Hand-over after the visit to the container terminal.

They want to take drivers out of the run between quay cranes and yard. What they need is a cabless, self-driving, battery-electric flatbed truck for containers, equally at home in both directions, because there is no room to turn round under the cranes. It must also move diagonally into a crane lane. We expect to build 60 a year. It is a mid-priced product: cost counts, but a truck that stands still costs them more.

**Load.** One 40 ft or two 20 ft ISO 668 boxes (2,438 mm wide; the short ones stand 76 mm apart), 65 t in all. The crane may be 80 mm off to either side, and now and then lands a box at twice its weight. Nobody is on the quay to work locks by hand.

**Size.** At most 17.5 m long and 3.5 m wide over everything. The box's underside may lie no higher than 1.9 m. Own mass is at most 25 t, for the quay deck. Keep 250 mm of ground clearance at all times. The truck must turn within a radius of 13 m, measured at its outermost corner.

**Duty.** 25 km/h empty and 20 km/h laden. It must pull away fully laden on a 4 % ramp, and run 50 km between charges in an eight-hour shift, half of it laden. The paving has crowns of up to 20 mm along the truck's length. Salt air, rain, day and night.

**Safety and supply.** ISO 3691-4 applies: people can step in front of it, so a touch must stop it with less than 250 N, and the push may never pass 400 N. The charging posts stand beside the lane and give direct current at up to 750 V.

**Our shop.** We are plate and machine people. Our plates are 6 m long at most, and at this volume there is no money for press tools.

## Design

**What 87 tonnes asks of the ground**

I allow 22 t for the truck, so 87 t or 853 kN stands on the ground. On two axles a single tyre would carry 213 kN. The 16.00-25 port tyre is rated at 160 kN at 25 km/h, and twin tyres are too wide to steer. Four axles bring the tyre down to 107 kN, but the fourth set of knuckles, brakes and springs takes the length that I want for batteries. Three evenly spaced axles, 4,700 mm apart, give 142 kN a tyre. I take three.

The tyres also set the deck. A free crown stands at 1,457 mm, and 1,537 with the suspension on its stops. The side rails, 120 mm high, start at 1,580. The deck comes to 1,700 and the landing pads to 1,712.

**Holding a box without locks**

Automatic twistlocks would hold a box, but they add moving parts at every corner and must be found by the crane. Plain pads between flared guides need neither. The throat is 2,500 mm wide and the flare runs out 200 × tan 18° = 65 mm, so a box is caught when it is 31 + 65 = 96 mm off. Fixed stops hold the outer ends. Two sprung plungers, 70 mm thick, stand between short boxes, and a 40 ft box pushes them down.

**Frame**

Two welded I-beams run the length, 550 mm deep, with 260 × 25 flanges and 15 mm webs in S355. As the worst case on even ground I put all 65 t on the end bolsters and share it equally among the axles. Each beam then sees 159 kN × 5.99 m − 106 kN × 4.7 m = 455 kNm at mid-length. With a section modulus of 3.83 million mm³ that is 119 MPa, and under 130 at the bump stops' screw holes. A landing at twice the weight doubles both, to at most 260 of the 345 MPa at which this plate yields. Webs and flanges are spliced at different places, because our plates end at 6 m.

Two 20 ft boxes load the middle bolster hardest, with 159 kN a side. It has to pass over a steered tyre, so its 25 mm webs are shallow at the tip and sweep down to the beams in a haunch.

Laser-cut and folded plate suits 60 trucks a year. The noses are folded 3 mm S235 as well: 120 a year would not repay a mould.

**Springs and axles**

Hydraulic suspension would level the three axle loads, but a leak would stop the truck. Leaf springs carry and locate the axle at once. Each has nine leaves, 140 × 18, at 2.3 kN/mm. The payload adds 106 kN a spring, which sinks 46 mm of the 80 mm available. Two dampers an axle are piped crosswise, so they resist roll too.

The housing is a box of 25 mm plate in S460, 200 × 220. With the whole wheel load at 745 mm from the spring, 142 × 0.745 = 106 kNm gives 100 MPa in the straight section. Cast steel yokes are butt-welded to its ends; kingpin lugs of that shape would be a heap of welds in plate.

**Steering six tyres**

All three axles steer. With a fixed middle axle the truck could not move diagonally. In a turn the end axles steer opposite ways and the middle one stays straight.

Each wheel's centre lies 315 mm outside its kingpins, so the bushes, 290 mm apart, see 142 × 315 / 290 = 154 kN. On 80 × 70 mm of bronze that is 28 MPa. The knuckle is one 42CrMo4 sand casting, machined at pins, spindle seat and lever eyes.

One 100/56 cylinder an axle works at 180 bar on a 250 mm arm. Its pull of 97 kN gives 24 kNm straight ahead and 20 kNm at 35° of lock. I estimate that laden tyres need 15 kNm at rest if they can roll round the kingpins. A trial must confirm it before release; if they need more than 20, the cylinder must grow. Braked, one tyre alone would need some 0.7 × 142 × 0.315 = 31 kNm, and the cylinder would stall. So an axle steers at rest with its own brakes released, while the others hold the truck.

The track rod gives the outer wheel 33.3° when the inner has 35°. A free-rolling turn wants about 29°, and diagonal travel wants equal angles. I accept some tyre scrub at full lock.

**Drive through a steered wheel**

Hub motors would need six or four inverters and would put heavy windings beside the brakes. One 140 kW motor on each outer axle, with a bought 5.17:1 final drive, leaves the wheel ends mechanical. A planetary set in the hub adds 4.33:1. That matters for the shafts: at the 1,350 Nm peak each carries 1,350 × 5.17 / 2 = 3.5 kNm, within the 4 kNm of a bought double cardan joint. Without hub gears it would have to carry 15 kNm.

In all, 22.4:1 gives 38 kN of pull at rated torque and 85 kN at peak. The ramp takes 34 kN, and rolling at 1.5 % takes 13.

Two 32030 taper bearings carry the wheel, their midpoint 2 mm from the tyre's centre plane, so they share the load. The brake drum sits outside the hub flange and comes off after the wheel, with the bearings left closed.

**Energy, cables and hoses**

Eight bought packs, 154.6 V × 228 Ah, hold 282 kWh. They lie low between the axles, four in series, at 618 V. A mean rolling drag of 8 kN is 2.2 kWh/km, or 2.6 from the battery. Fifty kilometres take 130 kWh, and eight hours of pumps, cooling and computers at 5 kW another 40.

Cables pass through 130 mm holes beside the beam webs and hang in loops to each axle. Every high-voltage case has an earth strap. The charging inlet sits on a frame bracket, so a side panel comes off without touching it.

**A touch that stops 87 tonnes**

A stiff edge switch gives no distance to stop in. My bumper slides 125 mm on two sprung rods and pivots, so a corner blow moves one rod alone. Each spring gives about 0.58 N/mm. A central push starts the pair at 142 N and ends at 287 N, plus friction. The switches are on at rest, so a broken lead also stops the truck. Near obstacles the truck creeps at 0.2 m/s. Air brakes can take 0.3 s, and at 0.3 m/s that delay would use up the travel: 90 mm, and 45 for braking at 1 m/s². At 0.2 m/s even 0.4 s uses only 80 + 20 = 100 mm. Up to 13 more go before the switch loses sight of its disc, which makes 113 of 125.

**Putting it together**

The frame is welded, drilled, blasted and painted first. Plant and packs go in from the side and the shelves from above, then come bumpers and noses. The axles are built aside and hung on their springs; shims bring the shackle sleeves to one length before the nuts clamp them. Drums and wheels come last.

**Check against the brief**

Two changes asked for below, higher bays and safety scanners, are not yet in the model that follows. Both hold up its release.

- Payload 65 t: met on even ground with the load centred, 142 of 160 kN a tyre. Two short boxes of very unequal weight would overload one end. It takes 38 t beside 27 to add 11 × 9.81 × 3.07 / (4 × 4.7) = 18 kN a tyre; ISO 668 allows no such box.
- Crowns of 20 mm: to be tested. There is no equaliser, and I estimate that the middle tyres reach their rating at 25 mm.
- Landing at twice the weight: to be tested. I estimate 330 MPa where the housing's plates sweep down from the final drive, and 290 in the middle bolster's haunch. S355 of this thickness yields at 345, which would leave the housing under 5 %. Its plates are therefore S460, which yields at 440, and are welded with filler to match. That leaves the haunch, in S355, as my thinnest margin. Stronger steel doesn't make the housing's seams last longer under daily loads, so their life is to be tested too. The welds of beams and haunch need the same proof, and a fatigue sum for all of them; for that the terminal must say how many boxes a truck is to carry in its life.
- Crane 80 mm off: met, 96 mm.
- Length and width: met, 15.5 m and 3.12 m over the upper lidars, or up to 3.3 m over the tyres at full lock.
- Box underside: met, 1.71 m.
- Mass: 22.0 t estimated, to be weighed.
- Ground clearance: 329 mm laden and 295 on the bump stops. With their rubber crushed by 25 mm over a 20 mm crown just 250 are left, and a hard landing also squashes the tyres, so there it is missed. The bays must hang higher by that squash, which is to be tested, and lose room for cables.
- Turning radius: met, at most 11.9 m at the bumper's corner.
- Both directions and diagonal travel: met, with a nose and a driven axle at each end, and at least 33° of lock the same way on all three axles.
- Speeds: within reach of drive and tyres, but missed until the scanners asked for below see far enough. With 0.4 s of delay and braking at 1 m/s², the truck takes 0.4 × 6.94 + 6.94² / 2 = 27 m to stop from 25 km/h, and outdoor safety scanners commonly guard only a few metres; approved ones with that range must be found. 25 km/h asks 2,090 rpm and 131 kW at rated torque; laden, the tyres allow 25 km/h.
- Ramp: met on peak torque, 47 kN of 85, so only for a short time.
- 50 km a shift: 170 of 282 kWh before starts and stops; to be tested.
- Charging at up to 750 V: met, charging inlet and distribution box are rated for it. Full lithium cells commonly stand up to 17 % above their nominal voltage, so the four packs in series end below 725 V.
- ISO 3691-4 bumper: missed at the outer edges, where the sensor arms stand up to 144 mm outside the bumper and the tyres over 200 mm at full lock, and along the sides, which lead in diagonal travel. It is missed low down as well: the bumper's lower edge hangs 632 mm above the ground on the empty truck, and someone lying there would pass under it. Only the lidars guard these. Safety scanners, approved for protecting people outdoors, must stop the truck before it touches anyone there; their range will limit the speed, straight ahead as well as diagonally, which has to be worked out. Over the bumper's own 2.83 m the forces are met by calculation. Friction and stopping distance are to be tested. The creep at 0.2 m/s loses time.
- Salt and rain: paint, wax in the horns and sealed computers; to be tested.
- Night: lidars and radars need no light; what the cameras see by the truck's lamps is to be tested.
- Cost: not costed.

design.py (build123d, millimetres) builds the pieces and their assembly, and ends with product, the parts list, where each made piece names the folder of its shop programs. Part 1 of 7:

FILE: design.py
"""Autonomous port container truck: a cabless two-way flatbed on three steered axles, the outer two driven."""
import functools
import math

from build123d import *


# ---------------------------------------------------------------- main sizes
AXLE_PITCH = 4700
TRACK = 2290
TYRE_R, TYRE_W = 710, 426  # 16.00-25, at its rolling radius; its free crown stands 37 higher
HALF_WIDTH = 1360
DECK = 1700
FRAME_END = 6140  # middle of the truck to the face of an end bolster
NOSE_TIP = 7600  # middle of the truck to the top edge of a nose
LEAD_IN = 1
SHIM = 1  # drawn thickness of the shims, which are chosen at assembly
CLINCH = {5: (6.4, 8.7, 2), 6: (8.7, 11, 4)}  # self-clinching nuts: hole, body and height
CLEAR = {4: 4.5, 5: 5.5, 6: 6.6, 8: 9, 10: 11, 12: 13.5, 16: 17.5, 20: 22, 24: 26}  # clearance holes

# ---------------------------------------------------------------- frame
BEAM_X, BEAM_FOOT = 400, 1150
FLANGE_W, FLANGE_T, WEB_T = 260, 25, 15
WEB_FOOT, WEB_TOP = BEAM_FOOT + FLANGE_T, DECK - FLANGE_T
WEB_MID = (WEB_FOOT + WEB_TOP) / 2
WEB_OUT, WEB_IN = BEAM_X + WEB_T / 2, BEAM_X - WEB_T / 2
FLANGE_OUT, FLANGE_IN = BEAM_X + FLANGE_W / 2, BEAM_X - FLANGE_W / 2
PLATE_T, SNIPE = 12, 25  # bolster webs and stiffeners; their corners clear the beams' fillet welds
BEAM_END = FRAME_END - PLATE_T
WEB_SPLICE, FLANGE_SPLICE = 2600, 2000  # staggered butt welds between 6 m plates
WEB_HOLE_D, WEB_HOLES_Y = 200, (1700, 2900)
CROSS_T, CROSS_H, CROSS_LIP, CROSS_Y = 8, 380, 80, (650, 2300, 4050, 5350)
DUCT_X, DUCT_D = 270, 130  # cable holes beside each web
BOLSTER_W, MID_BOLSTER_W, CAP_T, SOLE_T = 400, 500, 20, 12
BOLSTER_BACK = FRAME_END - BOLSTER_W
BOLSTER_TIP_Z = 1525
BOLSTER_FACE_IN, BOLSTER_FACE_T = 970, 8
END_SOLE = ((WEB_OUT, 1240), (1225, BOLSTER_TIP_Z), (HALF_WIDTH, BOLSTER_TIP_Z))  # underside of an end bolster
MID_SOLE_Z, MID_SOLE_IN, MID_WEB_T = 1590, FLANGE_OUT + 20, 25  # the flat sole clears the middle tyre at full bump
MID_WEB = ((WEB_OUT, 1200), (830, 1545, 400), (1100, 1570, 1000), (HALF_WIDTH, 1570))  # the webs sweep down from the side rails in a haunch, clear of the steered tyre
PAD_X, PAD_W, PAD_T, PAD_SCREW_X, PAD_EDGE, PAD_SINK = 1090, 300, 12, 110, 40, 23  # under ISO 668 corner fittings, 2,259 across and 5,853 or 11,985 along
PAD_RIB_X = 1136  # a rib under the corner fitting
MID_RIBS_X = (MID_SOLE_IN + PLATE_T, MID_WEB[1][0], PAD_RIB_X, HALF_WIDTH)
THROAT, GUIDE_T, GUIDE_KNEE, GUIDE_TIP, GUIDE_FLARE = 2500, 15, 1865, 2065, 18
END_GUIDE_W, END_GUIDE_FOOT, END_RIB_X, END_RIB_W = 400, 1450, 150, 90
END_STOP_X, END_STOP_T, END_STOP_W, END_STOP_FOOT = 700, 50, 70, 1370  # on a box's bottom rail, outside the gooseneck tunnel of ISO 1496-1
BOX_STOP_TOP, BOX_STOP_LEAD = 1805, (18, 35)
PLUNGER_X, PLUNGER_D, PLUNGER_BODY, PLUNGER_STEM, PLUNGER_TRAVEL = 150, 70, 90, 40, 100  # they stand between two 20 ft boxes, and a 40 ft box pushes them down
WELL_D, WELL_WALL, WELL_L, WELL_PCD, WELL_TAP = 110, 15, 300, 95, 20
WELL_FOOT = WEB_TOP - WELL_L
LIFT_COIL_D, LIFT_COIL_WIRE, LIFT_COILS, LIFT_COIL_FREE, LIFT_COIL_L = 70, 6, 12, 260, WELL_L - PLUNGER_BODY
RAIL_X, RAIL_W, RAIL_H, RAIL_T = 1290, 100, 120, 8  # clear of the tyres at full bump
RAIL_START = MID_BOLSTER_W / 2
BAY_NEAR, BAY_FAR, BAY_FOOT, BAY_X, CRADLE_T, CRADLE_LIP = 1150, 3450, 375, 1310, 8, 80  # equipment bays between the axles
BAY_MID, BAY_L = (BAY_NEAR + BAY_FAR) / 2, BAY_FAR - BAY_NEAR
TRAY_T, TRAY_LIP, TRAY_Z, TRAY_X, TRAY_W, SKID_W = 6, 80, 390, 885, 720, 1000
DECK_T, DECK_IN, DECK_OUT, DECK_SCREWS_X = 4, 470, 1330, (500, RAIL_X)
DECK_JOINTS = (RAIL_START, BAY_NEAR + 10, BAY_FAR, BOLSTER_BACK)
DECK_SCREW_EDGE = 80
FLOAT_HOLE, FLOAT_HEAD = 12, (17.8, 1.5)  # deck plates and side panels float 2 each way under flanged screws, whose threads are cut after welding
PANEL_T, PANEL_LIP, PANEL_TOP, PANEL_SCREWS_Z = 2, 25, DECK - RAIL_H - 5, (450, 800, 1150, 1480)
PANEL_SCREW_Y = BAY_L / 2 - 50
VENT_L, VENT_W, VENT_PITCH, VENT_Z, VENT_Y = 320, 10, 28, 1200, (-720, -360)
INLET_AT, STOP_AT, FLAP_AT = (985, 1300), (-990, 1380), (520, 1180)  # y and z on a side panel
FLAP, FLAP_LAP = (420, 300), 30  # the way to the service disconnect

# ---------------------------------------------------------------- nose, y from its top edge toward the bolster
SKIN_T, SKIN_R = 3, 5
NOSE_L = NOSE_TIP - FRAME_END
FENDER_Y = NOSE_L + BOLSTER_W
NOSE_TOP, NOSE_KNEE, NOSE_FOOT, FLOOR_Z, FLOOR_T = 1727, 1610, 1140, 980, 5
FLOOR_TOP = FLOOR_Z + FLOOR_T
FACE_LEAN = math.degrees(math.atan(1 / 3))
NOSE_W, NOSE_FOOT_W, NOSE_BACK_W = 828, 605, 962  # half widths
RIM_W, RIM_LAP, BEVEL, SILL, SILL_IN = 14, 6, 28, 25, 462
BROW_W, BROW_Z = 155, 1632
NAME_W, NAME_TIP_W, NAME_Z, NAME_Y = 487, 590, 1470, -10
DISPLAY_W, DISPLAY_FOOT_W, DISPLAY_Z, CHEEK_W = 482, 465, 1355, 570
DOOR_FOOT_W, DOOR_FOOT_Y, DOOR_FOOT_Z = 382, 150, 1038
SCREEN_W, SCREEN_H, SCREEN_DEEP, SCREEN_SCREW_X, SCREEN_HOLE = 880, 76, 45, 450, 6.2
RING_LAMP_AT, RING_LAMP_D, STUD_D = (652, 1583), 155, 20
RED_LAMP_AT, AMBER_LAMP_AT, BAR_LAMP_L, BAR_LAMP_TILT, BAR_LAMP_SCREWS = (570, 1337), (619, 1333), 270, 23, 240
BROW_CAMERA_Z, BROW_CAMERA_R, POD_Z, POD_PITCH = 1672, 43, 1212, 76
RADAR_AT, RADAR_SIZE, RADAR_SCREWS = (543, 1058), (116, 125), 80
FASCIA = ((603, 988), (603, 1126), (474, 1126), (440, 1031))  # x and z of its right half
CHIN_Y, CHIN_W, CHIN_FOOT, CHIN_KNEE, CHIN_OUT, CHIN_SWEEP, CHIN_TOP_W = 183, 545, 803, 912, 732, 140, 622
WARNING_W, WARNING_H, WARNING_Z, WARNING_SCREW_X = 1050, 112, 910, 505
WING_TIP_X, WING_TIP_Z, WING_TIP_H, WING_TIP_W = 1345, 1025, 30, 40
FENDER_IN, FENDER_FOOT, FENDER_TOP, FENDER_R, FENDER_SKIRT = 545, 985, 1545, 30, 150
FENDER_SCREWS = ((600, 1380), (600, 1500), (980, 1500))
FLOOR_MARGIN, FLOOR_SCREWS_Y, FLOOR_NOTCH = 12, (820, 1200), (520, 1330)
HATCH_Y, HATCH_W, HATCH_L, HATCH_R, HATCH_LAP, HATCH_DRIP, COAMING_T, GASKET_T = 1010, 1000, 500, 30, 35, 6, 12, 2
MAST_Y = 650  # number board and upper arms stand in this line
BOARD_W, BOARD_H, BOARD_FOOT, BOARD_SCREWS_X, BOARD_EDGE = 550, 392, 70, (75, 220), 30
BOW_L, BOW_W, BOW_T = 1730, 100, 12  # under the hood, it carries them both
BOOM, BOOM_T, BOOM_IN, BOOM_OUT, PEDESTAL_L, BOOM_BOLTS_X = 40, 3, 560, 1460, 280, (600, 800)
BOOM_LEAD_X, POST_H, MARKER_X, MARKER_DROP, MARKER_D, SIDE_CAMERA_X, ANTENNA_X, ANTENNA_RISE = 700, 125, 1379, 40, 72, 1268, 1395, 95
PEDESTAL_W, LEAD_HOLE, POST, POST_SHELF_T = 60, 25, 30, 4
HEAD_HOLE = {8: 14, 10: 18}  # lets a cap screw into a tube, so that it clamps one wall only
LIDAR_D, LIDAR_H, LIDAR_SCREWS = 90, 108, 60
ARM_ROOT, ARM_SWEEP, ARM_W = (680, 350), 20, 50.6  # inside width; the lidars stay behind the pushed-in bumper
ARM_TOP = ((0, 1052), (210, 1092), (670, 1102))  # along the arm, and height
ARM_KEEL = ((0, 1000), (210, 993), (650, 1060))
ARM_SLOT_S, ARM_CAMERA_S, ARM_LIDAR_S, ARM_SHELF_W = 590, 720, 815, 100
ARM_CLIP_AT = (630, 1072)  # a screw in each side takes a clip of the sensors' leads
ARM_RIB_Y, ARM_RIB_S, ARM_RIB_FOOT = 18, (550, 845), 1032
STUB_W, STUB_H, STUB_T, STUB_Z, STUB_IN, STUB_OUT, ARM_BOLTS_S = 50, 40, 4, 1025, 260, 130, (35, 100)
STUB_ROOM = STUB_W / 2 - STUB_T - 0.05  # sleeves in the stub keep the bolts from crushing it
ARM_SEAT, ARM_SEAT_L, STUB_BOLT_Z = (60, STUB_Z - STUB_H / 2 - FLOOR_TOP, 3), 170, -6
HORN_W, HORN_H, HORN_T, HORN_Y, HORN_BACK, HORN_TIE_H = 120, 200, 10, 230, 1900, 100
HANGER_T, HANGER_FOOT, HANGER_W, HANGER_WING, HANGER_KNEE = 20, 560, 160, 60, 740
WAX_X, WAX_Z = 25, 797  # a screw in each hanger shuts the hole through which the horn is waxed inside
BUMPER_Y, BUMPER_L, BUMPER_TOP, BUMPER_MID_H, BUMPER_END_H, BUMPER_TUBE, BUMPER_WALL = -150, 2830, 756, 124, 90, 80, 3
BUMPER_Z = BUMPER_TOP - SKIN_T - BUMPER_TUBE / 2
BUMPER_BACK = BUMPER_Y + SKIN_T + 3 + BUMPER_TUBE
BEAM_L, BUMPER_SCREWS_X, BUMPER_HOLE, RIVET_NUT = BUMPER_L - 12, (-1300, -700, 0, 700, 1300), 6.5, (5, 7, 12)
BUMPER_TRAVEL = 125  # the lidars slow the truck to 0.2 m/s near an obstacle, from which it stops within this travel
PIVOT_D, PIVOT_L, PIVOT_BACK, PIVOT_SLOT = 12, 40, 22, (-2, 12)  # the beam swings on an upright pin in each rod, so that a blow on one corner pushes that rod alone
TONGUE_L, TONGUE_D, TONGUE_T, ROD_SEAT, BUMPER_LUG_T = 38, 38, 29, (66, 5), 5
TONGUE_Y = PIVOT_BACK - 14
COIL_Y = TONGUE_Y + TONGUE_L + ROD_SEAT[1]
ROD_D, ROD_COLLAR, SLEEVE_D, SLEEVE_L, SLEEVE_FLANGE, SLEEVE_FLANGE_T, SLEEVE_PCD = 40, 50, 76, 240, 130, 15, 108
STOP_D, STOP_T, STOP_RECESS, SWITCH_GAP, SWITCH_L = 56, 10, (60, 20), 2, 55  # the switch is on while it sees the stop disc at rest
SLEEVE_SWITCH, SLEEVE_END, SWITCH_IN = SLEEVE_L + STOP_T / 2 + 2, SLEEVE_L + STOP_RECESS[1], (SLEEVE_D - STOP_D) / 2 - SWITCH_GAP
SLEEVE_Y = HORN_Y - HANGER_T - SLEEVE_FLANGE_T
COIL_D, COIL_WIRE, COILS, COIL_FREE = 60, 3.6, 16, 330  # a bumper trips under 250 N and bottoms under 400 N, as in ISO 3691-4
GUIDE_Y = SLEEVE_Y - BUMPER_BACK
COIL_L = GUIDE_Y - COIL_Y
BOTTLE_X, BOTTLE_D, BOTTLE_L, BOTTLE_Y, BOTTLE_SCREWS = 1095, 130, 320, 100, 150  # the extinguisher hangs under the bolster's slope

# ---------------------------------------------------------------- axle, about its middle; the motor side is +y
KINGPIN_X = 830
BOX_Y, BOX_Z, BOX_T, BOX_END, BOX_R = 100, 110, 25, 520, 120  # half sizes of the welded housing
BELLY = ((122, 163), (248, BOX_Z - BOX_T))  # inside of its top and bottom plates, which sweep out to the spring clamps
BANJO_D, BANJO_PCD, BANJO_SCREWS, BANJO_FLANGE, BANJO_T, CARRIER_FLANGE_T = 280, 310, 10, 340, 24.5, 20
BANJO_Y = BOX_Y + BANJO_T  # the final drive's seat
BOWL_D, BOWL_T, BOWL_L, PLUG_D = 300, 10, 40, 20
PLUGS_Z, BREATHER_Z = (0, -115), 115  # oil level, which wets the half shafts' bushes, and drain
DRAFT, STEEL_STOCK, FACE_STOCK, EDGE_R, JIG_HOLE = 1, 3, 5, 8, 8  # of the steel castings; the draft takes away from the stock of a wide face
WELD_GAP, WELD_BEVEL, BACKING_L, BACKING_NOSE = 5, 17, 35, (138, 20)  # the butt weld between housing and yoke: root gap, bevel, and the spigot that backs it, with its lead-in
YOKE_FACE, YOKE_SHOULDER, YOKE_NECK, YOKE_BLEND = -118, -170, -258, 70  # along u: the seal's face, and the ends of the taper
YOKE_THROAT, YOKE_CORE, YOKE_CORE_END, CORE_NECK, YOKE_WALL = 55, 120, -225, 44, 85
LUG_T, LUG_R, LUG_TAP = 70, 80, 20
LUG_TOP = BOX_Z + LUG_T
KINGPIN_D, BUSH_D, BUSH_FLANGE, BUSH_FLANGE_T, THRUST_T, END_PLAY = 80, 95, 140, 6, 2, 0.3
KINGPIN_FLANGE, KINGPIN_FLANGE_T, KINGPIN_PCD, KINGPIN_TAP, KINGPIN_L, NIPPLE_R = 150, 16, 118, 34, 146, 26
ENCODER_SHAFT, ENCODER_SHAFT_L, KINGPIN_TOP = 10, 20, 30  # the upper pin's spigot turns the encoder
COUPLING_D, COUPLING_L, COUPLING_HUB = 26, 50, 10  # through a spring coupling, which gives way to the knuckle's play
EAR_T, EAR_R, EAR_FILLET, THRUST_REACH, LEVER_T, ANCHOR_T = 70, 85, 16, 70, 36, 60
EAR_Z = LUG_TOP + BUSH_FLANGE_T + THRUST_T
EAR_TOP, LEVER_Z, EAR_LIFT = EAR_Z + EAR_T, -EAR_Z - ANCHOR_T / 2, END_PLAY + SHIM
BACK_U, BACK_T, BACK_W, JOINT_ROOM = 90, 60, 310, 124  # u runs out from the kingpin along the wheel's axis
TRACK_ARM, TRACK_SET_IN, RAM_ARM, RAM_EYE_R, LEVER_EYE_R = 290, 20, 250, 55, 48
INNER_LOCK, OUTER_LOCK = 35, 33.3  # the track rod gives the outer wheel this much when the inner is on its stops
STOP_Y, STOP_Z, STOP_U, STOP_SEAT = 130, BOX_Z + LUG_T / 2, 55, 38
RAM_CLOSED, RAM_STROKE, RAM_OUT, RAM_FORK, PIN_D = 670, 300, 142, 90, 40
PLAIN_BUSH = (40, 44, 40)
RAM_EYE, BALL_D, BALL_W, RACE_W, EYE_SHOULDER = 68, 60, 40, 25, 62  # spherical plain bearing, ISO 12240-1 series G
CLIP_GROOVE, CLIP_GROOVE_W, CLIP_T = 71, 2.65, 2.5  # DIN 472
PIN_FLAT, RAM_GRIP, LOCK_NUT_H = (4, 9), RAM_FORK + 0.2, 30  # the nut, ISO 10513, seats on the pin's shoulder, clear of the fork
RAM_X = KINGPIN_X - RAM_CLOSED - RAM_OUT
FORK_THROAT, FORK_BACK, FORK_GAP, ROD_END_GAP, ROD_END_L, JAM_NUT_H = 110, 22, 50, 155, 205, 15  # cylinder and track rod have like forks and pins, in double shear
TRACK_X = KINGPIN_X - TRACK_SET_IN
TRACK_TUBE, TRACK_WALL, INSERT_COLLAR, INSERT_L = 60, 8, 20, 60
ENCODER_RISER, ENCODER_FOOT, ENCODER_SCREWS, ENCODER_PCD, BRACKET_T = -108, -168, [(-152, y) for y in (-20, 20)], 42, 5
COUPLING_Z = EAR_TOP + KINGPIN_TOP - COUPLING_HUB
ENCODER_Z = COUPLING_Z + COUPLING_L - COUPLING_HUB + ENCODER_SHAFT_L - BRACKET_T
SPRING_HALF, SPRING_W, LEAF_T, LEAVES, LEAF_STEP, EYE_R, SEAT_T = 650, 140, 18, 9, 62, 50, 16
SADDLE_T, SADDLE_GROOVE, SADDLE_L = 25, 5, 280
SPRING_FOOT = BOX_Z + SEAT_T
SPRING_TOP = SPRING_FOOT + LEAVES * LEAF_T
EYE_Z, SHACKLE_L, CHEEK_T, LINK_R = SPRING_TOP - LEAF_T, 115, 20, 42
CENTRE_BOLT, EYE_SLEEVE, EYE_BUSH, SLEEVE_SPAN, SHACKLE_R = 20, 50, 65, SPRING_W + 2, 50
CHEEK_X = (SLEEVE_SPAN + CHEEK_T) / 2 + SHIM  # shims fill the welded hangers, and bring the two sleeves of a shackle to one length
NUT_DRAW = 3  # a spring pin's shoulder stops short of its nut, which clamps cheeks, shims and sleeve
U_WIRE, U_R, U_THREAD, U_HOLE, CLAMP_T = 24, 40, 70, 25, 25
U_X, U_Y = (SPRING_W + U_WIRE) / 2 + 0.2, BOX_Y + U_WIRE / 2 + 0.2
U_FOOT = -BOX_Z - CLAMP_T - 32
BUMP, REBOUND, BUFFER_SCREW_X = 80, 40, 95  # from the height of the empty truck
DAMPER_X, DAMPER_Y, DAMPER_L, DAMPER_EYE_R, DAMPER_LUG_T = 590, -155, 540, 42, 20  # an axle's two dampers are piped crosswise, and so also hold the body against roll
DAMPER_BORE, DAMPER_D, DAMPER_ROD, DAMPER_FLOOR, DAMPER_PISTON, DAMPER_GLAND, BUFFER_CRUSH = 80, 94, 40, 110, 45, 55, 25
DAMPER_ROOF = DAMPER_FLOOR + BUFFER_CRUSH + BUMP + DAMPER_PISTON + REBOUND
DAMPER_LUG_AT = FORK_GAP / 2 + SHIM + DAMPER_LUG_T / 2  # the welded lugs are shimmed, and the nut clamps them on the eye's inner ring
DAMPER_GRIP = 2 * DAMPER_LUG_AT + DAMPER_LUG_T
DAMPER_PORTS, DAMPER_PORT_Y = (DAMPER_FLOOR + 10, DAMPER_ROOF + 10), -95
UNDER_BEAM = BEAM_FOOT - TYRE_R
BUFFER_H = UNDER_BEAM - SPRING_TOP - SADDLE_T - BUMP

# ---------------------------------------------------------------- wheel end, along u
WHEEL_U = TRACK / 2 - KINGPIN_X
SPINDLE_U, PILOT_D, PILOT_L, SPINDLE_FLANGE, SPINDLE_FLANGE_T, SPINDLE_PCD, SPINDLE_BORE = BACK_U + BACK_T, 100, 20, 290, 28, 246, 52
BRAKE_U, BRAKE_PLATE_T = SPINDLE_U + SPINDLE_FLANGE_T, 12
BEARING_D, BEARING_OD, BEARING_T, CUP_W = 150, 225, 48, 36  # 32030
SEAL_D, SEAL_OD, SEAL_W = 190, 230, 16
INNER_U, OUTER_U, REGISTER = 234, 400, 18  # the backs of the two cones, and the length of the spline beyond them
KEYS, KEY_W, KEY_TIP_D, KEY_PLAY = 24, 10, 134, 0.12  # the straight-sided spline that takes the ring gear's torque into the spindle
HUB_D, HUB_U, HUB_END, HUB_WAIST, POLE_SEAT, CAST_STOCK, CAST_R = 280, 214, 392, 208, 14, 2, 15
FLANGE_U, WHEEL_FLANGE_D, WHEEL_FLANGE_T, STUD_PCD, STUDS, STUD_SEAT, STUD_L, STUD_THREAD = 341, 490, 30, 425, 10, 25, 100, 55
DRUM_U, DRUM_T, DISC_T = FLANGE_U + WHEEL_FLANGE_T, 14, 16  # the drum lies outside the flange, and comes off after the wheel
DISC_U = DRUM_U + DRUM_T
WHEEL_BORE, WHEEL_PLAY, WHEEL_NUT_H = 371, 0.2, 33
CASE_D, CASE_CORE, CASE_END, CASE_REGISTER, CASE_TAP, COVER_T, COVER_SPIGOT, COVER_PCD, COVER_SCREWS, DRAIN_R = 360, 302, 530, 306, 26, 25, 5, 338, 14, 136
SPIGOT_D = CASE_REGISTER - 0.08
O_RING_D, O_RING_CORD, O_GROOVE_W, O_GROOVE_DEEP = 313, 3, 4, 2.4
RETAINER_T, RETAINER_PCD, RETAINER_SCREWS, RETAINER_D, CLAMP_PLATE_D = 43, 104, 8, 190, 170
THRUST_RING, THRUST_SPIGOT, THRUST_BUTTON, SUN_PLAY = (47, 61), (56, 12), (32, 10), 0.6  # the sun shaft floats this much each way between ring and button
DOWEL_D, DOWEL_L, DOWEL_SEAT, DOWEL_SLIP = 12, 35, 18, 0.1  # dowels, each shut in between two blind holes, clock ring gear and planet carrier; the screws' grip carries the torque
MODULE, SUN_Z, PLANET_Z, RING_Z, PLANETS, BACKLASH, GEAR_W = 4, 18, 21, 60, 3, 0.2, 60
RING_U, RING_D, RING_W, RING_REGISTER, RING_STEP, RING_PCD, RING_SCREWS = OUTER_U + RETAINER_T, 296, 80, 286, 3, 270, 14
CAGE_U, CAGE_D, CAGE_BORE, CAGE_FLOOR, CAGE_POCKET = RING_U + 2, 226, 84, 15, 98  # holds the inner ends of the planet pins
CAGE_H, CAGE_PCD, CAGE_SPREAD, CAGE_DRILL, CAGE_TAP = CASE_END - COVER_SPIGOT - CAGE_U, 186, 14, 14, 30
GEAR_U = CAGE_U + (CAGE_FLOOR + CAGE_H - GEAR_W) / 2
PIN_FOOT, PIN_SPIGOT, PIN_SEAT, PIN_PRESS, PIN_TAP = 42, 36, 20, 0.03, 24
ORBIT_D = MODULE * (SUN_Z + PLANET_Z)
NEEDLE = (40, 47, 30)
PLANET_BORE = NEEDLE[1] - 0.02  # N6 for the drawn cups
SPLINES, SPLINE_D, SPLINE_OD, SPLINE_W, SPLINE_PLAY = 8, 36, 42, 7, 0.03  # ISO 14, 8 x 36 x 42
SUN_BORE = SPLINE_D + 0.2  # the sun floats between its planets
SHAFT_BUSH, SHAFT_SEAL = (50, 55, 40), (50, 72, 8)
BUSH_SEAT = SHAFT_SEAL[2] + SHAFT_BUSH[2] + 0.5
CROSS_U, YOKE_L, JOURNAL_U, PLUNGE = 42, 70, 185, 5  # double cardan joint about the kingpin; at full lock the half shaft slides 4 into its side gear
HUB_RATIO, FINAL_RATIO = 1 + RING_Z / SUN_Z, 31 / 6
MOTOR_Y, MOTOR_L, MOTOR_D, MOTOR_PCD = 350, 420, 380, 305

# ---------------------------------------------------------------- equipment
PACK, PACK_Y = (630, 1060, 245), 590
PACK_SCREWS = [(x, y) for x in (-270, 270) for y in (-440, 440)]
SHELF_Z, SHELF_W, SHELF_T, SHELF_LIP, SHELF_SCREW_X, SHELF_SCREW_DROP, SHELF_DUCT_D = 850, 690, 6, 70, 240, 45, 160
SHELF_PLAY = 4  # at each end; packing washers, chosen at assembly, take it up
CRADLE_WINDOW, CRADLE_WINDOW_Z = (760, 420), 830
ACCUMULATOR_D = 226  # shell diameter
ACCUMULATOR_H = 580  # overall height
ACCUMULATOR_PORT = 59.61  # oil port, female pipe thread, major diameter
ACCUMULATOR_NECK = 100  # port body diameter
ACCUMULATOR_NL = 95  # port body length
ACCUMULATOR_Z, BAND_W, BAND_T = 145, 40, 4  # it lies in two saddle clamps
UNITS = {  # middle on its tray, shelf or floor, and size
    "Inverter": ((0, -700), (400, 480, 170)), "Distribution box": ((0, 520), (460, 620, 260)),
    "Cooling unit": ((170, 540), (260, 860, 600)), "Converter": ((0, -250), (300, 260, 130)), "Buffer battery": ((0, -800), (270, 500, 230)),
    "Hydraulic power unit": ((-220, -680), (440, 760, 520)), "Accumulator": ((260, -680), (ACCUMULATOR_D, ACCUMULATOR_H, ACCUMULATOR_Z + ACCUMULATOR_D / 2)), "Compressor": ((0, 0), (620, 360, 400)),
    "Air tank": ((0, 640), (280, 820, 310)),
    "Driving computer": ((-185, 1010), (320, 400, 130)), "Chassis controller": ((170, 1010), (360, 280, 70)),
    "Radio router": ((-130, 600), (180, 160, 60)), "Radio stop receiver": ((130, 600), (180, 160, 60)),
}
SHELF_UNITS = ("Inverter", "Distribution box", "Cooling unit", "Converter", "Buffer battery")
SKID_UNITS = ("Hydraulic power unit", "Accumulator", "Compressor", "Air tank")
NOSE_UNITS = ("Driving computer", "Chassis controller", "Radio router", "Radio stop receiver")
SOCKET_L, SOCKET_ROWS = 25, {count: [22 * k - 11 * (count - 1) for k in range(count)] for count in (13, 15)}
SOCKETS = {  # diameter, and where they lie across the -y and the +y end
    "Inverter": (44, (-150, -80, -10, 60), (-130, 50, 150)), "Converter": (36, (-80, 80), (0,)), "Distribution box": (44, (-150, -50, 50, 150), (-185, -130, -75, -20, 35, 90, 145)),
    "Driving computer": (16, SOCKET_ROWS[13], (-40, 0, 40)), "Chassis controller": (16, SOCKET_ROWS[15], SOCKET_ROWS[13][1:]),
    "Radio router": (16, (-40, 40), ()), "Radio stop receiver": (16, (40, -40), ()),
}
AIR_TANK_X = 230
MANIFOLD, OIL_FILTER = ((-90, 60), (-340, -250), (270, 480)), (150, -280)  # on the power unit's tank, before the pump's outlet
OIL_PORTS = {  # mouth and direction
    "end axle": ((-50, -355, 400), (0, -1, 0)), "accumulator": ((20, -355, 320), (0, -1, 0)), "middle axle": ((-55, -295, 495), (0, 0, 1)), "sensor": ((25, -295, 520), (0, 0, 1)),
    "end return": ((150, -335, 385), (0, -1, 0)), "middle return": ((150, -225, 385), (0, 1, 0)),
}
EARTH_AT = {"Battery tray": (-200, 0), "Service tray": (-380, -240), "Equipment shelf": (-280, 0), "Cradle wall": (-120, 560)}
INLET_HOLE, INLET_SCREWS, INLET_FLANGE, INLET_DEEP, INLET_PLATE, INLET_EARTH = 72, 80, 104, 60, 200, 140
CAMERA_BARREL, FLOOR_DUCT, SOUNDER_AT, AERIALS = 30, (250, 480), (0, 480), [(-720, 1100), (720, 1100)]
FAN_Y, FAN, FAN_HOLE, FAN_PITCH = 745, (130, 70), 110, 105
VALVE_X, NODE_X, VALVE_SCREWS_Z, NODE_SCREWS_Z = -115, 95, 55, 92
CROSS_SCREWS = [*[(VALVE_X, s * VALVE_SCREWS_Z) for s in (-1, 1)], *[(NODE_X, s * NODE_SCREWS_Z) for s in (-1, 1)]]
NODE, NODE_WALL, NODE_FLOOR, NODE_LID_T = (144, 210, 42), (12, 32), 12, 4
NODE_SEAL, NODE_CORD, STANDOFF_TAP = (132, 160, 16), 3.5, 8
NODE_LID_SCREWS, NODE_GLANDS_X, NODE_GLAND_Z = (66, 92), (-22, 22), 24
NODE_CORNER, NODE_TAPS, GLAND_TAP = 9, (14, 18), 12
PCB, PCB_T, PCB_SCREWS, PLUG_ROW, STANDOFF_H = (100, 110), 1.6, (45, 50), 45.5, 6


# ================================================================ ways of building
def at(x=0, y=0, z=0, up=(0, 0, 1), along=None):
    """A place whose z axis points along up."""
    return Location(Plane((x, y, z), x_dir=along, z_dir=up))


def ring(count, diameter, start=0.0):
    """Points evenly spaced on a circle."""
    return [(diameter / 2 * math.cos(a), diameter / 2 * math.sin(a)) for a in (math.radians(start + 360 * k / count) for k in range(count))]


def grid(xs, ys):
    return [(x, y) for x in xs for y in ys]


def both(v):
    return (-v, v)


def mirrored(half):
    """A closed outline from its right half."""
    return [*half, *[(-p[0], *p[1:]) for p in half[::-1] if p[0]]]


def flip(point):
    return (-point[0], *point[1:])


def height(line, x):
    """The height of a polyline at x."""
    (a, p), (b, q) = next((pair for pair in zip(line, line[1:]) if x <= pair[1][0]), line[-2:])
    return p + (q - p) * (x - a) / (b - a)


def outline(points, mode=Mode.ADD):
    """A polygon in the open sketch, whichever way round its corners are given."""
    points = list(points)
    turn = sum(a[0] * b[1] - a[1] * b[0] for a, b in zip(points, points[1:] + points[:1]))
    Polygon(*(points if turn > 0 else points[::-1]), align=None, mode=mode)


def holes(diameter, *points):
    """Round holes in the open sketch."""
    with Locations(*points):
        Circle(diameter / 2, mode=Mode.SUBTRACT)


def pierce(diameter, depth, *places):
    """Holes in the open part, along the z axis of each place and centred on it."""
    with Locations(*places):
        Cylinder(diameter / 2, depth, mode=Mode.SUBTRACT)


def sink(diameter, depth, *places):
    """Holes in the open part, from each place down its z axis."""
    with Locations(*places):
        Cylinder(diameter / 2, depth, align=(Align.CENTER, Align.CENTER, Align.MAX), mode=Mode.SUBTRACT)


def lead_in(diameter, *places):
    """Chamfers the mouth of a bore in the open part."""
    with Locations(*places):
        Cone(diameter / 2 - 1, diameter / 2 + LEAD_IN, LEAD_IN + 1, align=(Align.CENTER, Align.CENTER, Align.MAX), mode=Mode.SUBTRACT)


def boss(diameter, length, *places):
    """Round stock in the open part, from each place up its z axis."""
    with Locations(*(places or [Pos()])):
        Cylinder(diameter / 2, length, align=(Align.CENTER, Align.CENTER, Align.MIN))


def block(x, y, z, radius=0, mode=Mode.ADD):
    """A box in the open part between the given limits, its upright edges rounded."""
    box = Solid.make_box(x[1] - x[0], y[1] - y[0], z[1] - z[0], Plane((x[0], y[0], z[0])))
    add(box.fillet(radius, box.edges().filter_by(Axis.Z)) if radius else box, mode=mode)


def turned(profile):
    """The half section of a round piece, from (diameter, z) pairs, ready to revolve about z."""
    with BuildSketch(Plane.XZ) as section:
        outline([(d / 2, z) for d, z in profile])
    return section.sketch


def rounded(corners, plane=Plane.XY):
    """A polygon from (x, y) corners, those given as (x, y, radius) rounded."""
    with BuildSketch(plane) as shape:
        outline([corner[:2] for corner in corners])
        for x, y, radius in (corner for corner in corners if len(corner) > 2):
            fillet(shape.vertices().sort_by_distance((x, y))[0], radius)
    return shape.sketch


def about_x(half):
    """A closed outline from its upper half."""
    return [*half, *[(x, -y, *radius) for x, y, *radius in half[::-1] if y]]


def tangent(centre, radius, start, side):
    """Where a line from start touches a circle; side is +1 for the point that lies anticlockwise from start."""
    x, y = start[0] - centre[0], start[1] - centre[1]
    a = math.atan2(y, x) + side * math.acos(radius / math.hypot(x, y))
    return (centre[0] + radius * math.cos(a), centre[1] + radius * math.sin(a))


def tube(width, high, wall, plane):
    """The section of a cold-formed rectangular tube."""
    with BuildSketch(plane) as section:
        RectangleRounded(width, high, 2 * wall)
        RectangleRounded(width - 2 * wall, high - 2 * wall, wall, mode=Mode.SUBTRACT)
    return section.sketch


def sides(points):
    return list(zip(points, points[1:] + points[:1]))


def normal(points):
    return sum((a.cross(b) for a, b in sides(points)), Vector()).normalized()


def inset(points, distances):
    """A flat polygon with each side moved inward by its own distance."""
    n = normal(points)
    lines = [(a + n.cross((b - a).normalized()) * d, (b - a).normalized()) for (a, b), d in zip(sides(points), distances)]
    return [p + u * ((q - p).cross(v).dot(n) / u.cross(v).dot(n)) for (p, u), (q, v) in zip(lines[-1:] + lines[:-1], lines)]


def edge_key(a, b):
    return frozenset(tuple(round(v, 2) for v in p) for p in (a, b))


def fold(facets, t, r, side, short=(), relief=0):
    """Folded sheet. The facets lie on one of its faces and the metal is on the given side of the first. Each later facet is
    bent from the first one that shares a side with it; other shared sides stay open as seams. short: (corner, corner, set-back).
    relief: how far each bend stops short of its corners."""
    facets = [[Vector(p) for p in facet] for facet in facets]
    back, bends, solids = {edge_key(a, b): d for a, b, d in short}, [], []
    if normal(facets[0]).dot(Vector(side)) < 0:
        facets[0].reverse()
    for k, facet in enumerate(facets):
        keys = [edge_key(*s) for s in sides(facet)]
        shared = [(j, i, a, b) for j in range(k) for i, (a, b) in enumerate(sides(facets[j])) if edge_key(a, b) in keys]
        for j, i, a, b in shared:
            is_bend = (j, i) == shared[0][:2]
            if is_bend and (sides(facet)[keys.index(edge_key(a, b))][0] - a).length < 0.01:
                facet.reverse()
            angle = normal(facets[j]).get_signed_angle(normal(facet), b - a)
            half = math.tan(math.radians(abs(angle) / 2))
            back[edge_key(a, b)] = (r + t * (angle < 0)) * half if is_bend else t * half * (angle < 0) + 0.25
            if is_bend:
                bends.append((j, i, k, [edge_key(*s) for s in sides(facet)].index(edge_key(a, b)), angle))
    flats = [inset(facet, [back.get(edge_key(*s), 0) for s in sides(facet)]) for facet in facets]
    for j, i, k, m, angle in bends:
        (a, b), (c, d), n = sides(flats[j])[i], sides(flats[k])[m], normal(flats[j])
        u = (b - a).normalized()
        p, q = a + u * (max(0, (d - a).dot(u)) + relief), a + u * (min((b - a).length, (c - a).dot(u)) - relief)
        axis = Axis(p - n * r, u) if angle > 0 else Axis(p + n * (r + t), -u)
        solids.append(Solid.revolve(Face(Wire.make_polygon([p, q, q + n * t, p + n * t])), abs(angle), axis))
    solids += [Solid.extrude(Face(Wire.make_polygon(flat)), normal(flat) * t) for flat in flats]
    return solids[0].fuse(*solids[1:]) if bends else solids[0]


def strip(path, y0, y1):
    """Facets of a strip from y0 to y1 that follows a path of (x, z) points."""
    return [[(a, y0, p), (b, y0, q), (b, y1, q), (a, y1, p)] for (a, p), (b, q) in zip(path, path[1:])]


def pan(width, length, side_lip, end_lip=0):
    """Facets of a pan on z = 0 with lips up (+) or down (-) along its sides and ends."""
    x, y = width / 2, length / 2
    facets = [[(-x, -y, 0), (x, -y, 0), (x, y, 0), (-x, y, 0)]]
    facets += [[(s * x, -y, 0), (s * x, y, 0), (s * x, y, side_lip), (s * x, -y, side_lip)] for s in both(1)]
    return facets + [[(-x, s * y, 0), (x, s * y, 0), (x, s * y, end_lip), (-x, s * y, end_lip)] for s in both(1) if end_lip]


def facet_plane(facet, side):
    """The plane of a flat facet, its z axis toward side."""
    points = [Vector(p) for p in facet]
    n = normal(points)
    return Plane(points[0], x_dir=points[1] - points[0], z_dir=n if n.dot(Vector(side)) > 0 else -n)


def facet_outline(facet, side, short=()):
    """A flat facet's corners in its own plane."""
    points, back = [Vector(p) for p in facet], {edge_key(a, b): d for a, b, d in short}
    return [tuple(facet_plane(facet, side).to_local_coords(p))[:2] for p in inset(points, [back.get(edge_key(*s), 0) for s in sides(points)])]


def facet_places(facet, side, t):
    """Where a flat facet lies on the right, and turned over on the left."""
    p = facet_plane(facet, side)
    return [Location(p), at(*flip(tuple(p.origin + p.z_dir * t)), up=flip(tuple(-p.z_dir)), along=flip(tuple(p.x_dir)))]


def across(a, b, c, x=None, y=None, z=None):
    """The point with two given coordinates in the plane through a, b and c."""
    n, point = normal([Vector(a), Vector(b), Vector(c)]), [x, y, z]
    k = point.index(None)
    point[k] = (n.dot(Vector(a)) - n.dot(Vector(*[v or 0 for v in point]))) / tuple(n)[k]
    return tuple(point)


# ================================================================ frame
SLEEVE_SCREWS = ring(2, SLEEVE_PCD, 60) + ring(2, SLEEVE_PCD, 120)
DECK_SPANS = list(zip(DECK_JOINTS, DECK_JOINTS[1:]))


def deck_screws(length):
    """Screw positions along a deck plate, from its middle."""
    return [*both(length / 2 - DECK_SCREW_EDGE), *([0] if length > 1500 else [])]


DECK_SCREWS_Y = [(a + b) / 2 + y for a, b in DECK_SPANS for y in deck_screws(b - a)]


def beam_plate(width, t, span, d, points):
    """One length of a beam's web or flange, with those of its holes that lie in the span."""
    with BuildPart() as plate:
        with BuildSketch():
            outline([(-width / 2, span[0]), (width / 2, span[0]), (width / 2, span[1]), (-width / 2, span[1])])
            holes(d, *[(x, s * y) for x, y in points for s in ((-1, 1) if y else (1,)) if span[0] < s * y < span[1]])
        extrude(amount=t / 2, both=True)
    return plate.part


WEB_HOLES, DECK_HOLES, BUFFER_HOLES = grid([0], WEB_HOLES_Y), grid([DECK_SCREWS_X[0] - BEAM_X], DECK_SCREWS_Y), grid(both(BUFFER_SCREW_X), (0, AXLE_PITCH))


def make_main_web():
    return beam_plate(WEB_TOP - WEB_FOOT, WEB_T, both(WEB_SPLICE), WEB_HOLE_D, WEB_HOLES)


def make_main_web_end():
    return beam_plate(WEB_TOP - WEB_FOOT, WEB_T, (WEB_SPLICE, BEAM_END), WEB_HOLE_D, WEB_HOLES)


def make_top_flange():
    return beam_plate(FLANGE_W, FLANGE_T, both(FLANGE_SPLICE), 8, DECK_HOLES)


def make_top_flange_end():
    return beam_plate(FLANGE_W, FLANGE_T, (FLANGE_SPLICE, BEAM_END), 8, DECK_HOLES)


def make_bottom_flange():
    return beam_plate(FLANGE_W, FLANGE_T, both(FLANGE_SPLICE), 12, BUFFER_HOLES)


def make_bottom_flange_end():
    return beam_plate(FLANGE_W, FLANGE_T, (FLANGE_SPLICE, BEAM_END), 12, BUFFER_HOLES)


def make_web_stiffener():
    x, z = FLANGE_OUT - WEB_OUT - 15, (WEB_TOP - WEB_FOOT) / 2
    with BuildPart() as plate:
        with BuildSketch(Plane.XZ):
            outline([(SNIPE, -z), (x, -z), (x, z), (SNIPE, z), (0, z - SNIPE), (0, SNIPE - z)])
        extrude(amount=PLATE_T / 2, both=True)
    return plate.part


def make_cross_member():
    """A pierced channel between the webs; valve block and axle node bolt to its back."""
    z, x = CROSS_H / 2, WEB_IN
    with BuildPart() as channel:
        add(fold([[(-x, 0, -z), (x, 0, -z), (x, 0, z), (-x, 0, z)], *[[(-x, 0, h), (x, 0, h), (x, CROSS_LIP, h), (-x, CROSS_LIP, h)] for h in both(z)]], CROSS_T, 20, (0, 1, 0)))
        pierce(DUCT_D, 40, *[at(s, 0, 0, (0, 1, 0)) for s in both(DUCT_X)])
        pierce(CLEAR[8], 40, *[at(s, 0, h, (0, 1, 0)) for s, h in CROSS_SCREWS])
    return channel.part


def bolster_web(edge):
    """Outline of a bolster's web over its lower edge, from the main web out to the tip."""
    return [*edge, (HALF_WIDTH, DECK - CAP_T), (FLANGE_OUT + 1, DECK - CAP_T), (FLANGE_OUT + 1, WEB_TOP), (WEB_OUT + SNIPE, WEB_TOP), (WEB_OUT, WEB_TOP - SNIPE)]


def make_end_bolster_web():
    slope = math.tan(math.radians(SOLE_SLOPE))
    root, tip = END_SOLE[0][1] + SOLE_T * math.hypot(1, slope), BOLSTER_TIP_Z + SOLE_T
    with BuildPart() as plate:
        with BuildSketch(Plane.XZ):
            outline(bolster_web([(WEB_OUT, root), (WEB_OUT + (tip - root) / slope, tip), (HALF_WIDTH, tip)]))
            holes(10, *FENDER_SCREWS)
        extrude(amount=PLATE_T / 2, both=True)
    return plate.part


def make_middle_bolster_web():
    with BuildPart() as plate:
        extrude(rounded(bolster_web(MID_WEB), Plane.XZ), MID_WEB_T / 2, both=True)
    return plate.part


def make_headboard():
    """The face of an end bolster, in one plate across both beams."""
    with BuildPart() as plate:
        with BuildSketch(Plane.XZ):
            outline(mirrored([(FLANGE_OUT + 20, BEAM_FOOT - 15), (FLANGE_OUT + 20, height(END_SOLE, FLANGE_OUT + 20)), *END_SOLE[1:], (HALF_WIDTH, DECK)]))
            holes(DUCT_D, *[(x, WEB_MID) for x in both(DUCT_X)])
        extrude(amount=PLATE_T)
    return plate.part


def make_bolster_face():
    """Doubles the headboard beside the nose."""
    with BuildPart() as plate:
        with BuildSketch(Plane.XZ):
            Rectangle(HALF_WIDTH - BOLSTER_FACE_IN, DECK - BOLSTER_TIP_Z, align=(Align.CENTER, Align.MAX))
        extrude(amount=BOLSTER_FACE_T)
    return plate.part


def make_diaphragm():
    """Carries a bolster through between the beams."""
    with BuildPart() as plate:
        with BuildSketch(Plane.XZ):
            z = (WEB_TOP - WEB_FOOT) / 2
            outline(mirrored([(WEB_IN - SNIPE, -z), (WEB_IN, SNIPE - z), (WEB_IN, z - SNIPE), (WEB_IN - SNIPE, z)]))
            holes(DUCT_D, *[(x, 0) for x in both(DUCT_X)])
            holes(WEB_HOLE_D, (0, 0))
        extrude(amount=PLATE_T / 2, both=True)
    return plate.part


def bolster_sole(sole, width):
    """The bent plate under a bolster; it starts clear of the main web's face."""
    start = sole[0][0] + SOLE_T
    return fold(strip([(start, height(sole, start)), *sole[1:]], -width / 2, width / 2), SOLE_T, 36, (0, 0, 1))


END_CAP_W = BOLSTER_W - PLATE_T
SOLE_SLOPE = math.degrees(math.atan2(END_SOLE[1][1] - END_SOLE[0][1], END_SOLE[1][0] - END_SOLE[0][0]))
BOTTLE_SEAT = Pos(BOTTLE_X, 0, height(END_SOLE, BOTTLE_X)) * Rot(0, -SOLE_SLOPE, 0)
BOTTLE_OFFSET = BOTTLE_Y - PLATE_T - END_CAP_W / 2


def make_end_bolster_sole():
    with BuildPart() as plate:
        add(bolster_sole(END_SOLE, END_CAP_W))
        pierce(8, 40, *[BOTTLE_SEAT * Pos(x, BOTTLE_OFFSET + y) for x, y in grid(both(BOTTLE_SCREWS / 2), both(BOTTLE_D / 2 + 15))])
    return plate.part


def make_middle_bolster_sole():
    with BuildPart() as plate:
        with BuildSketch():
            with Locations((MID_SOLE_IN, 0)):
                Rectangle(HALF_WIDTH - MID_SOLE_IN, MID_BOLSTER_W - 2 * MID_WEB_T, align=(Align.MIN, Align.CENTER))
        extrude(amount=SOLE_T)
    return plate.part


def pad_screws(width):
    return grid(both(PAD_SCREW_X), both(width / 2 - PAD_EDGE - 15))

def bolster_cap(width):
    with BuildSketch() as cap:
        outline([(FLANGE_OUT, -width / 2), (HALF_WIDTH, -width / 2), (HALF_WIDTH, width / 2), (FLANGE_OUT, width / 2)])
        holes(10, *[(PAD_X + x, y) for x, y in pad_screws(width)])
    return cap.sketch


def make_end_bolster_cap():
    with BuildPart() as plate:
        extrude(bolster_cap(END_CAP_W), CAP_T)
    return plate.part


def make_middle_bolster_cap():
    with BuildPart() as plate:
        extrude(bolster_cap(MID_BOLSTER_W), CAP_T)
    return plate.part


def make_bolster_tie():
    """Joins the two top flanges in line with a bolster."""
    with BuildPart() as plate:
        with BuildSketch():
            Rectangle(2 * FLANGE_IN, END_CAP_W)
        extrude(amount=CAP_T)
    return plate.part


def make_middle_tie():
    """Joins the top flanges in the middle, and carries the two centre stops."""
    with BuildPart() as plate:
        with BuildSketch():
            Rectangle(2 * FLANGE_IN, END_CAP_W)
            holes(PLUNGER_D + 1, *grid(both(PLUNGER_X), [0]))
        extrude(amount=FLANGE_T)
    return plate.part


WELL_BORE, WELL_SCREWS, PLUNGER_TOP = WELL_D - 2 * WELL_WALL, ring(4, WELL_PCD, 45), BOX_STOP_TOP - WELL_FOOT
PLUNGER_PROFILE = [(PLUNGER_STEM - 4, PLUNGER_TRAVEL), (PLUNGER_STEM, PLUNGER_TRAVEL + 2), (PLUNGER_STEM, LIFT_COIL_L), (WELL_BORE - 3, LIFT_COIL_L), (WELL_BORE - 1, LIFT_COIL_L + 1), (WELL_BORE - 1, WELL_L),
                   (PLUNGER_D, WELL_L), (PLUNGER_D, PLUNGER_TOP - BOX_STOP_LEAD[1]), (PLUNGER_D - 2 * BOX_STOP_LEAD[0], PLUNGER_TOP)]


def make_centre_stop_tube():
    with BuildPart() as well:
        with BuildSketch():
            Circle(WELL_D / 2)
            holes(WELL_BORE, (0, 0))
        extrude(amount=WELL_L)
        sink(8, WELL_TAP, *[at(x, y, 0, (0, 0, -1)) for x, y in WELL_SCREWS])
    return well.part


def make_centre_stop_cap():
    with BuildPart() as cap:
        with BuildSketch():
            Circle(WELL_D / 2 + 6)
            holes(CLEAR[8], *WELL_SCREWS)
            holes(20, (0, 0))  # drain
        extrude(amount=-STOP_T)
    return cap.part


def make_centre_stop():
    """Its shoulder stops under the middle tie, and its stem on the cap; z = 0 is the foot of its tube."""
    with BuildPart() as plunger:
        revolve(turned([(0, PLUNGER_TRAVEL), *PLUNGER_PROFILE, (0, PLUNGER_TOP)]), Axis.Z)
    return plunger.part


def coil_spring(outside, wire, length):
    with BuildPart() as coil:
        revolve(turned([(outside - 2 * wire, 0), (outside, 0), (outside, length), (outside - 2 * wire, length)]), Axis.Z)
    return coil.part


def make_centre_stop_spring():
    return coil_spring(LIFT_COIL_D, LIFT_COIL_WIRE, LIFT_COIL_L)


def make_end_stop():
    """x = 0 lies on the headboard."""
    run, rise = BOX_STOP_LEAD
    with BuildPart() as stop:
        with BuildSketch(Plane.XZ):
            outline([(0, END_STOP_FOOT), (20, END_STOP_FOOT), (END_STOP_W, DECK - 60), (END_STOP_W, BOX_STOP_TOP), (run, BOX_STOP_TOP), (0, BOX_STOP_TOP - rise)])
        extrude(amount=END_STOP_T / 2, both=True)
    return stop.part


def bolster_end(width, sole):
    with BuildSketch(Plane.YZ) as end:
        Rectangle(width, DECK - CAP_T - sole - SOLE_T, align=(Align.CENTER, Align.MIN))
        holes(12, (0, 6 + PLATE_T))  # drain
    return end.sketch


def make_end_bolster_lid():
    """Closes the bolster's tip; a second one stands under the pad."""
    with BuildPart() as plate:
        extrude(bolster_end(END_CAP_W - PLATE_T, BOLSTER_TIP_Z), -PLATE_T)
    return plate.part


def make_middle_bolster_lid():
    with BuildPart() as plate:
        extrude(bolster_end(MID_BOLSTER_W - 2 * MID_WEB_T, MID_SOLE_Z), -PLATE_T)
    return plate.part


def landing_pad(width):
    with BuildPart() as pad:
        with BuildSketch():
            RectangleRounded(PAD_W, width - 30, 15)
        extrude(amount=PAD_T)
        with Locations(*[(x, y, PAD_T) for x, y in pad_screws(width)]):
            CounterSinkHole(CLEAR[10] / 2, PAD_SINK / 2, counter_sink_angle=90)
    return pad.part


def make_end_pad():
    return landing_pad(END_CAP_W)


def make_middle_pad():
    return landing_pad(MID_BOLSTER_W)


GUIDE_RUN = (GUIDE_TIP - GUIDE_KNEE) * math.tan(math.radians(GUIDE_FLARE))


def make_side_guide():
    """The flared face that leads a box down; x = 0 is the throat."""
    with BuildPart() as plate:
        add(fold(strip([(0, DECK), (0, GUIDE_KNEE), (GUIDE_RUN, GUIDE_TIP)], *both(END_CAP_W / 2)), GUIDE_T, 45, (1, 0, 0)))
    return plate.part


def guide_rib(foot, width):
    """Outline of a rib behind a flared guide; x = 0 is the guide's back."""
    knee = GUIDE_KNEE - GUIDE_T * math.tan(math.radians(GUIDE_FLARE / 2))
    top = GUIDE_TIP - 10
    run = math.tan(math.radians(GUIDE_FLARE))
    return [(0, foot), (width, foot), (width, top), ((top - knee) * run, top), (10 * run, knee + 10), (0, knee - 10)]


def make_guide_rib():
    with BuildPart() as plate:
        with BuildSketch(Plane.XZ):
            outline(guide_rib(DECK, HALF_WIDTH - THROAT / 2 - GUIDE_T))
        extrude(amount=GUIDE_T / 2, both=True)
    return plate.part


def make_end_guide():
    """Stops a box lengthwise; x = 0 lies on the headboard."""
    with BuildPart() as plate:
        add(fold(strip([(0, END_GUIDE_FOOT), (0, GUIDE_KNEE), (GUIDE_RUN, GUIDE_TIP)], *both(END_GUIDE_W / 2)), GUIDE_T, 45, (1, 0, 0)))
    return plate.part


def make_end_guide_rib():
    with BuildPart() as plate:
        with BuildSketch(Plane.XZ):
            corners = guide_rib(END_GUIDE_FOOT + 20, END_RIB_W)
            outline([corners[0], (20, END_GUIDE_FOOT + 20), (END_RIB_W, DECK - 60), *corners[2:]])
        extrude(amount=GUIDE_T / 2, both=True)
    return plate.part


RAIL_MID = (RAIL_START + BOLSTER_BACK) / 2


def make_side_rail():
    with BuildPart() as rail:
        extrude(tube(RAIL_W, RAIL_H, RAIL_T, Plane.XZ), (BOLSTER_BACK - RAIL_START) / 2, both=True)
        sink(8, 2 * RAIL_T, *[(0, y - RAIL_MID, RAIL_H / 2) for y in DECK_SCREWS_Y])
    return rail.part


def make_cradle_wall():
    """Hangs under and beside both beams, and carries the trays of one bay; its lips take the side panels."""
    top, notch = DECK - RAIL_H, FLANGE_OUT
    half = [(BAY_X, BAY_FOOT), (BAY_X, top - 20), (BAY_X - 40, top - 20), (BAY_X - 40, top), (RAIL_X - RAIL_W / 2, top), (RAIL_X - RAIL_W / 2, DECK), (notch, DECK), (notch, BEAM_FOOT)]
    lips = [[(x, 0, BAY_FOOT), (x, 0, top - 20), (x, CRADLE_LIP, top - 20), (x, CRADLE_LIP, BAY_FOOT)] for x in both(BAY_X)]
    with BuildPart() as wall:
        add(fold([[(x, 0, z) for x, z in mirrored(half)], *lips], CRADLE_T, 20, (0, 1, 0)))
        with BuildSketch(Plane.XZ):
            with Locations((0, CRADLE_WINDOW_Z)):
                RectangleRounded(*CRADLE_WINDOW, 60)
        extrude(amount=-CRADLE_T, mode=Mode.SUBTRACT)
        pierce(6, 40, at(EARTH_AT["Cradle wall"][0], 0, EARTH_AT["Cradle wall"][1], (0, 1, 0)))
        pierce(8, 40, *[at(x, BAY_L / 2 - PANEL_SCREW_Y, z, (1, 0, 0)) for x, z in grid(both(BAY_X), PANEL_SCREWS_Z)])
        pierce(CLEAR[10], 40, *[at(s * TRAY_X + x, 0, SHELF_Z - SHELF_SCREW_DROP, (0, 1, 0)) for s, x in grid(both(1), both(SHELF_SCREW_X))])
    return wall.part


TRAY_L = BAY_L - 2 * CRADLE_T
SHELF_L = TRAY_L - 2 * SHELF_PLAY


def make_battery_tray():
    with BuildPart() as tray:
        add(fold(pan(TRAY_W, TRAY_L, TRAY_LIP), TRAY_T, 14, (0, 0, 1)))
        pierce(CLEAR[12], 20, *[(x, s * PACK_Y + y) for s in both(1) for x, y in PACK_SCREWS])
        pierce(6, 20, EARTH_AT["Battery tray"])
        pierce(20, 20, (0, 0))  # drain
    return tray.part


def make_service_tray():
    """The floor between the battery trays, for the hydraulic and air plant."""
    with BuildPart() as tray:
        add(fold(pan(SKID_W, TRAY_L, TRAY_LIP), TRAY_T, 14, (0, 0, 1)))
        pierce(CLEAR[10], 20, *[p for name in SKID_UNITS for p in unit_screws(name)])
        pierce(6, 20, EARTH_AT["Service tray"])
        pierce(20, 20, (0, 0))  # drain
    return tray.part


def make_equipment_shelf():
    with BuildPart() as shelf:
        add(fold(pan(SHELF_W, SHELF_L, -SHELF_LIP, -SHELF_LIP), SHELF_T, 10, (0, 0, -1), relief=4))
        pierce(CLEAR[10], 20, *[p for name in SHELF_UNITS for p in unit_screws(name)])
        pierce(6, 20, EARTH_AT["Equipment shelf"])
        pierce(CLEAR[10], 20, *[at(x, y, -SHELF_SCREW_DROP, (0, 1, 0)) for x, y in grid(both(SHELF_SCREW_X), both(SHELF_L / 2))])
        pierce(SHELF_DUCT_D, 20, (0, 0))
    return shelf.part


def deck_plate(length):
    with BuildSketch() as plate:
        RectangleRounded(DECK_OUT - DECK_IN, length - 6, 10)
        holes(FLOAT_HOLE, *grid([x - (DECK_IN + DECK_OUT) / 2 for x in DECK_SCREWS_X], deck_screws(length)))
    return plate.sketch


def make_long_deck_plate():
    with BuildPart() as plate:
        extrude(deck_plate(DECK_JOINTS[2] - DECK_JOINTS[1]), DECK_T)
    return plate.part


def make_short_deck_plate():
    with BuildPart() as plate:
        extrude(deck_plate(DECK_JOINTS[1] - DECK_JOINTS[0]), DECK_T)
    return plate.part


FLAP_SCREWS, INLET_HOLES = grid(both((FLAP[0] + FLAP_LAP) / 2), both(FLAP[1] / 3)), grid(both(INLET_SCREWS / 2), both(INLET_SCREWS / 2))


def side_panel(hand, inlet):
    """A bay's cover, x = 0 on the cradle lips, its top and bottom edges turned out."""
    with BuildPart() as panel:
        add(fold([strip([(0, BAY_FOOT), (0, PANEL_TOP)], *both(BAY_L / 2))[0], *[strip([(0, z), (PANEL_LIP, z)], *both(BAY_L / 2))[0] for z in (BAY_FOOT, PANEL_TOP)]], PANEL_T, 3, (1, 0, 0)))
        with BuildSketch(Plane.YZ):
            with Locations(*[(hand * y, VENT_Z) for y in VENT_Y]):
                with GridLocations(0, VENT_PITCH, 1, 12):
                    SlotOverall(VENT_L, VENT_W)
            with Locations(*grid(both(PANEL_SCREW_Y), PANEL_SCREWS_Z)):
                Circle(FLOAT_HOLE / 2)
            with Locations((hand * STOP_AT[0], STOP_AT[1])):
                Circle(22.3 / 2)  # IEC 60947-5-1 panel hole
            if inlet:
                with Locations(INLET_AT):
                    RectangleRounded(INLET_FLANGE + 8, INLET_FLANGE + 8, 14)
                with Locations(FLAP_AT):
                    RectangleRounded(*FLAP, 20)
                    with Locations(*FLAP_SCREWS):
                        Circle(CLINCH[6][0] / 2)
        extrude(amount=PANEL_T, mode=Mode.SUBTRACT)
    return panel.part


def make_power_bay_panel():
    return side_panel(1, True)


def make_cooler_bay_panel():
    return side_panel(-1, False)


def make_disconnect_cover():
    with BuildPart() as cover:
        with BuildSketch():
            RectangleRounded(FLAP[0] + 2 * FLAP_LAP, FLAP[1] + 2 * FLAP_LAP, 12)
            holes(CLEAR[6] + 0.4, *FLAP_SCREWS)
        extrude(amount=PANEL_T)
    return cover.part


def make_inlet_bracket():
    """Holds the charging inlet on the frame, so that no high-voltage lead hangs on the side panel."""
    with BuildPart() as plate:
        with BuildSketch():
            outline(mirrored([(INLET_PLATE / 2, -INLET_PLATE / 2), (INLET_PLATE / 2, DECK - RAIL_H - INLET_AT[1])]))
            holes(INLET_HOLE, (0, 0))
            holes(CLEAR[6], *INLET_HOLES)
            holes(6, (0, INLET_EARTH))
        extrude(amount=-CRADLE_T)
    return plate.part
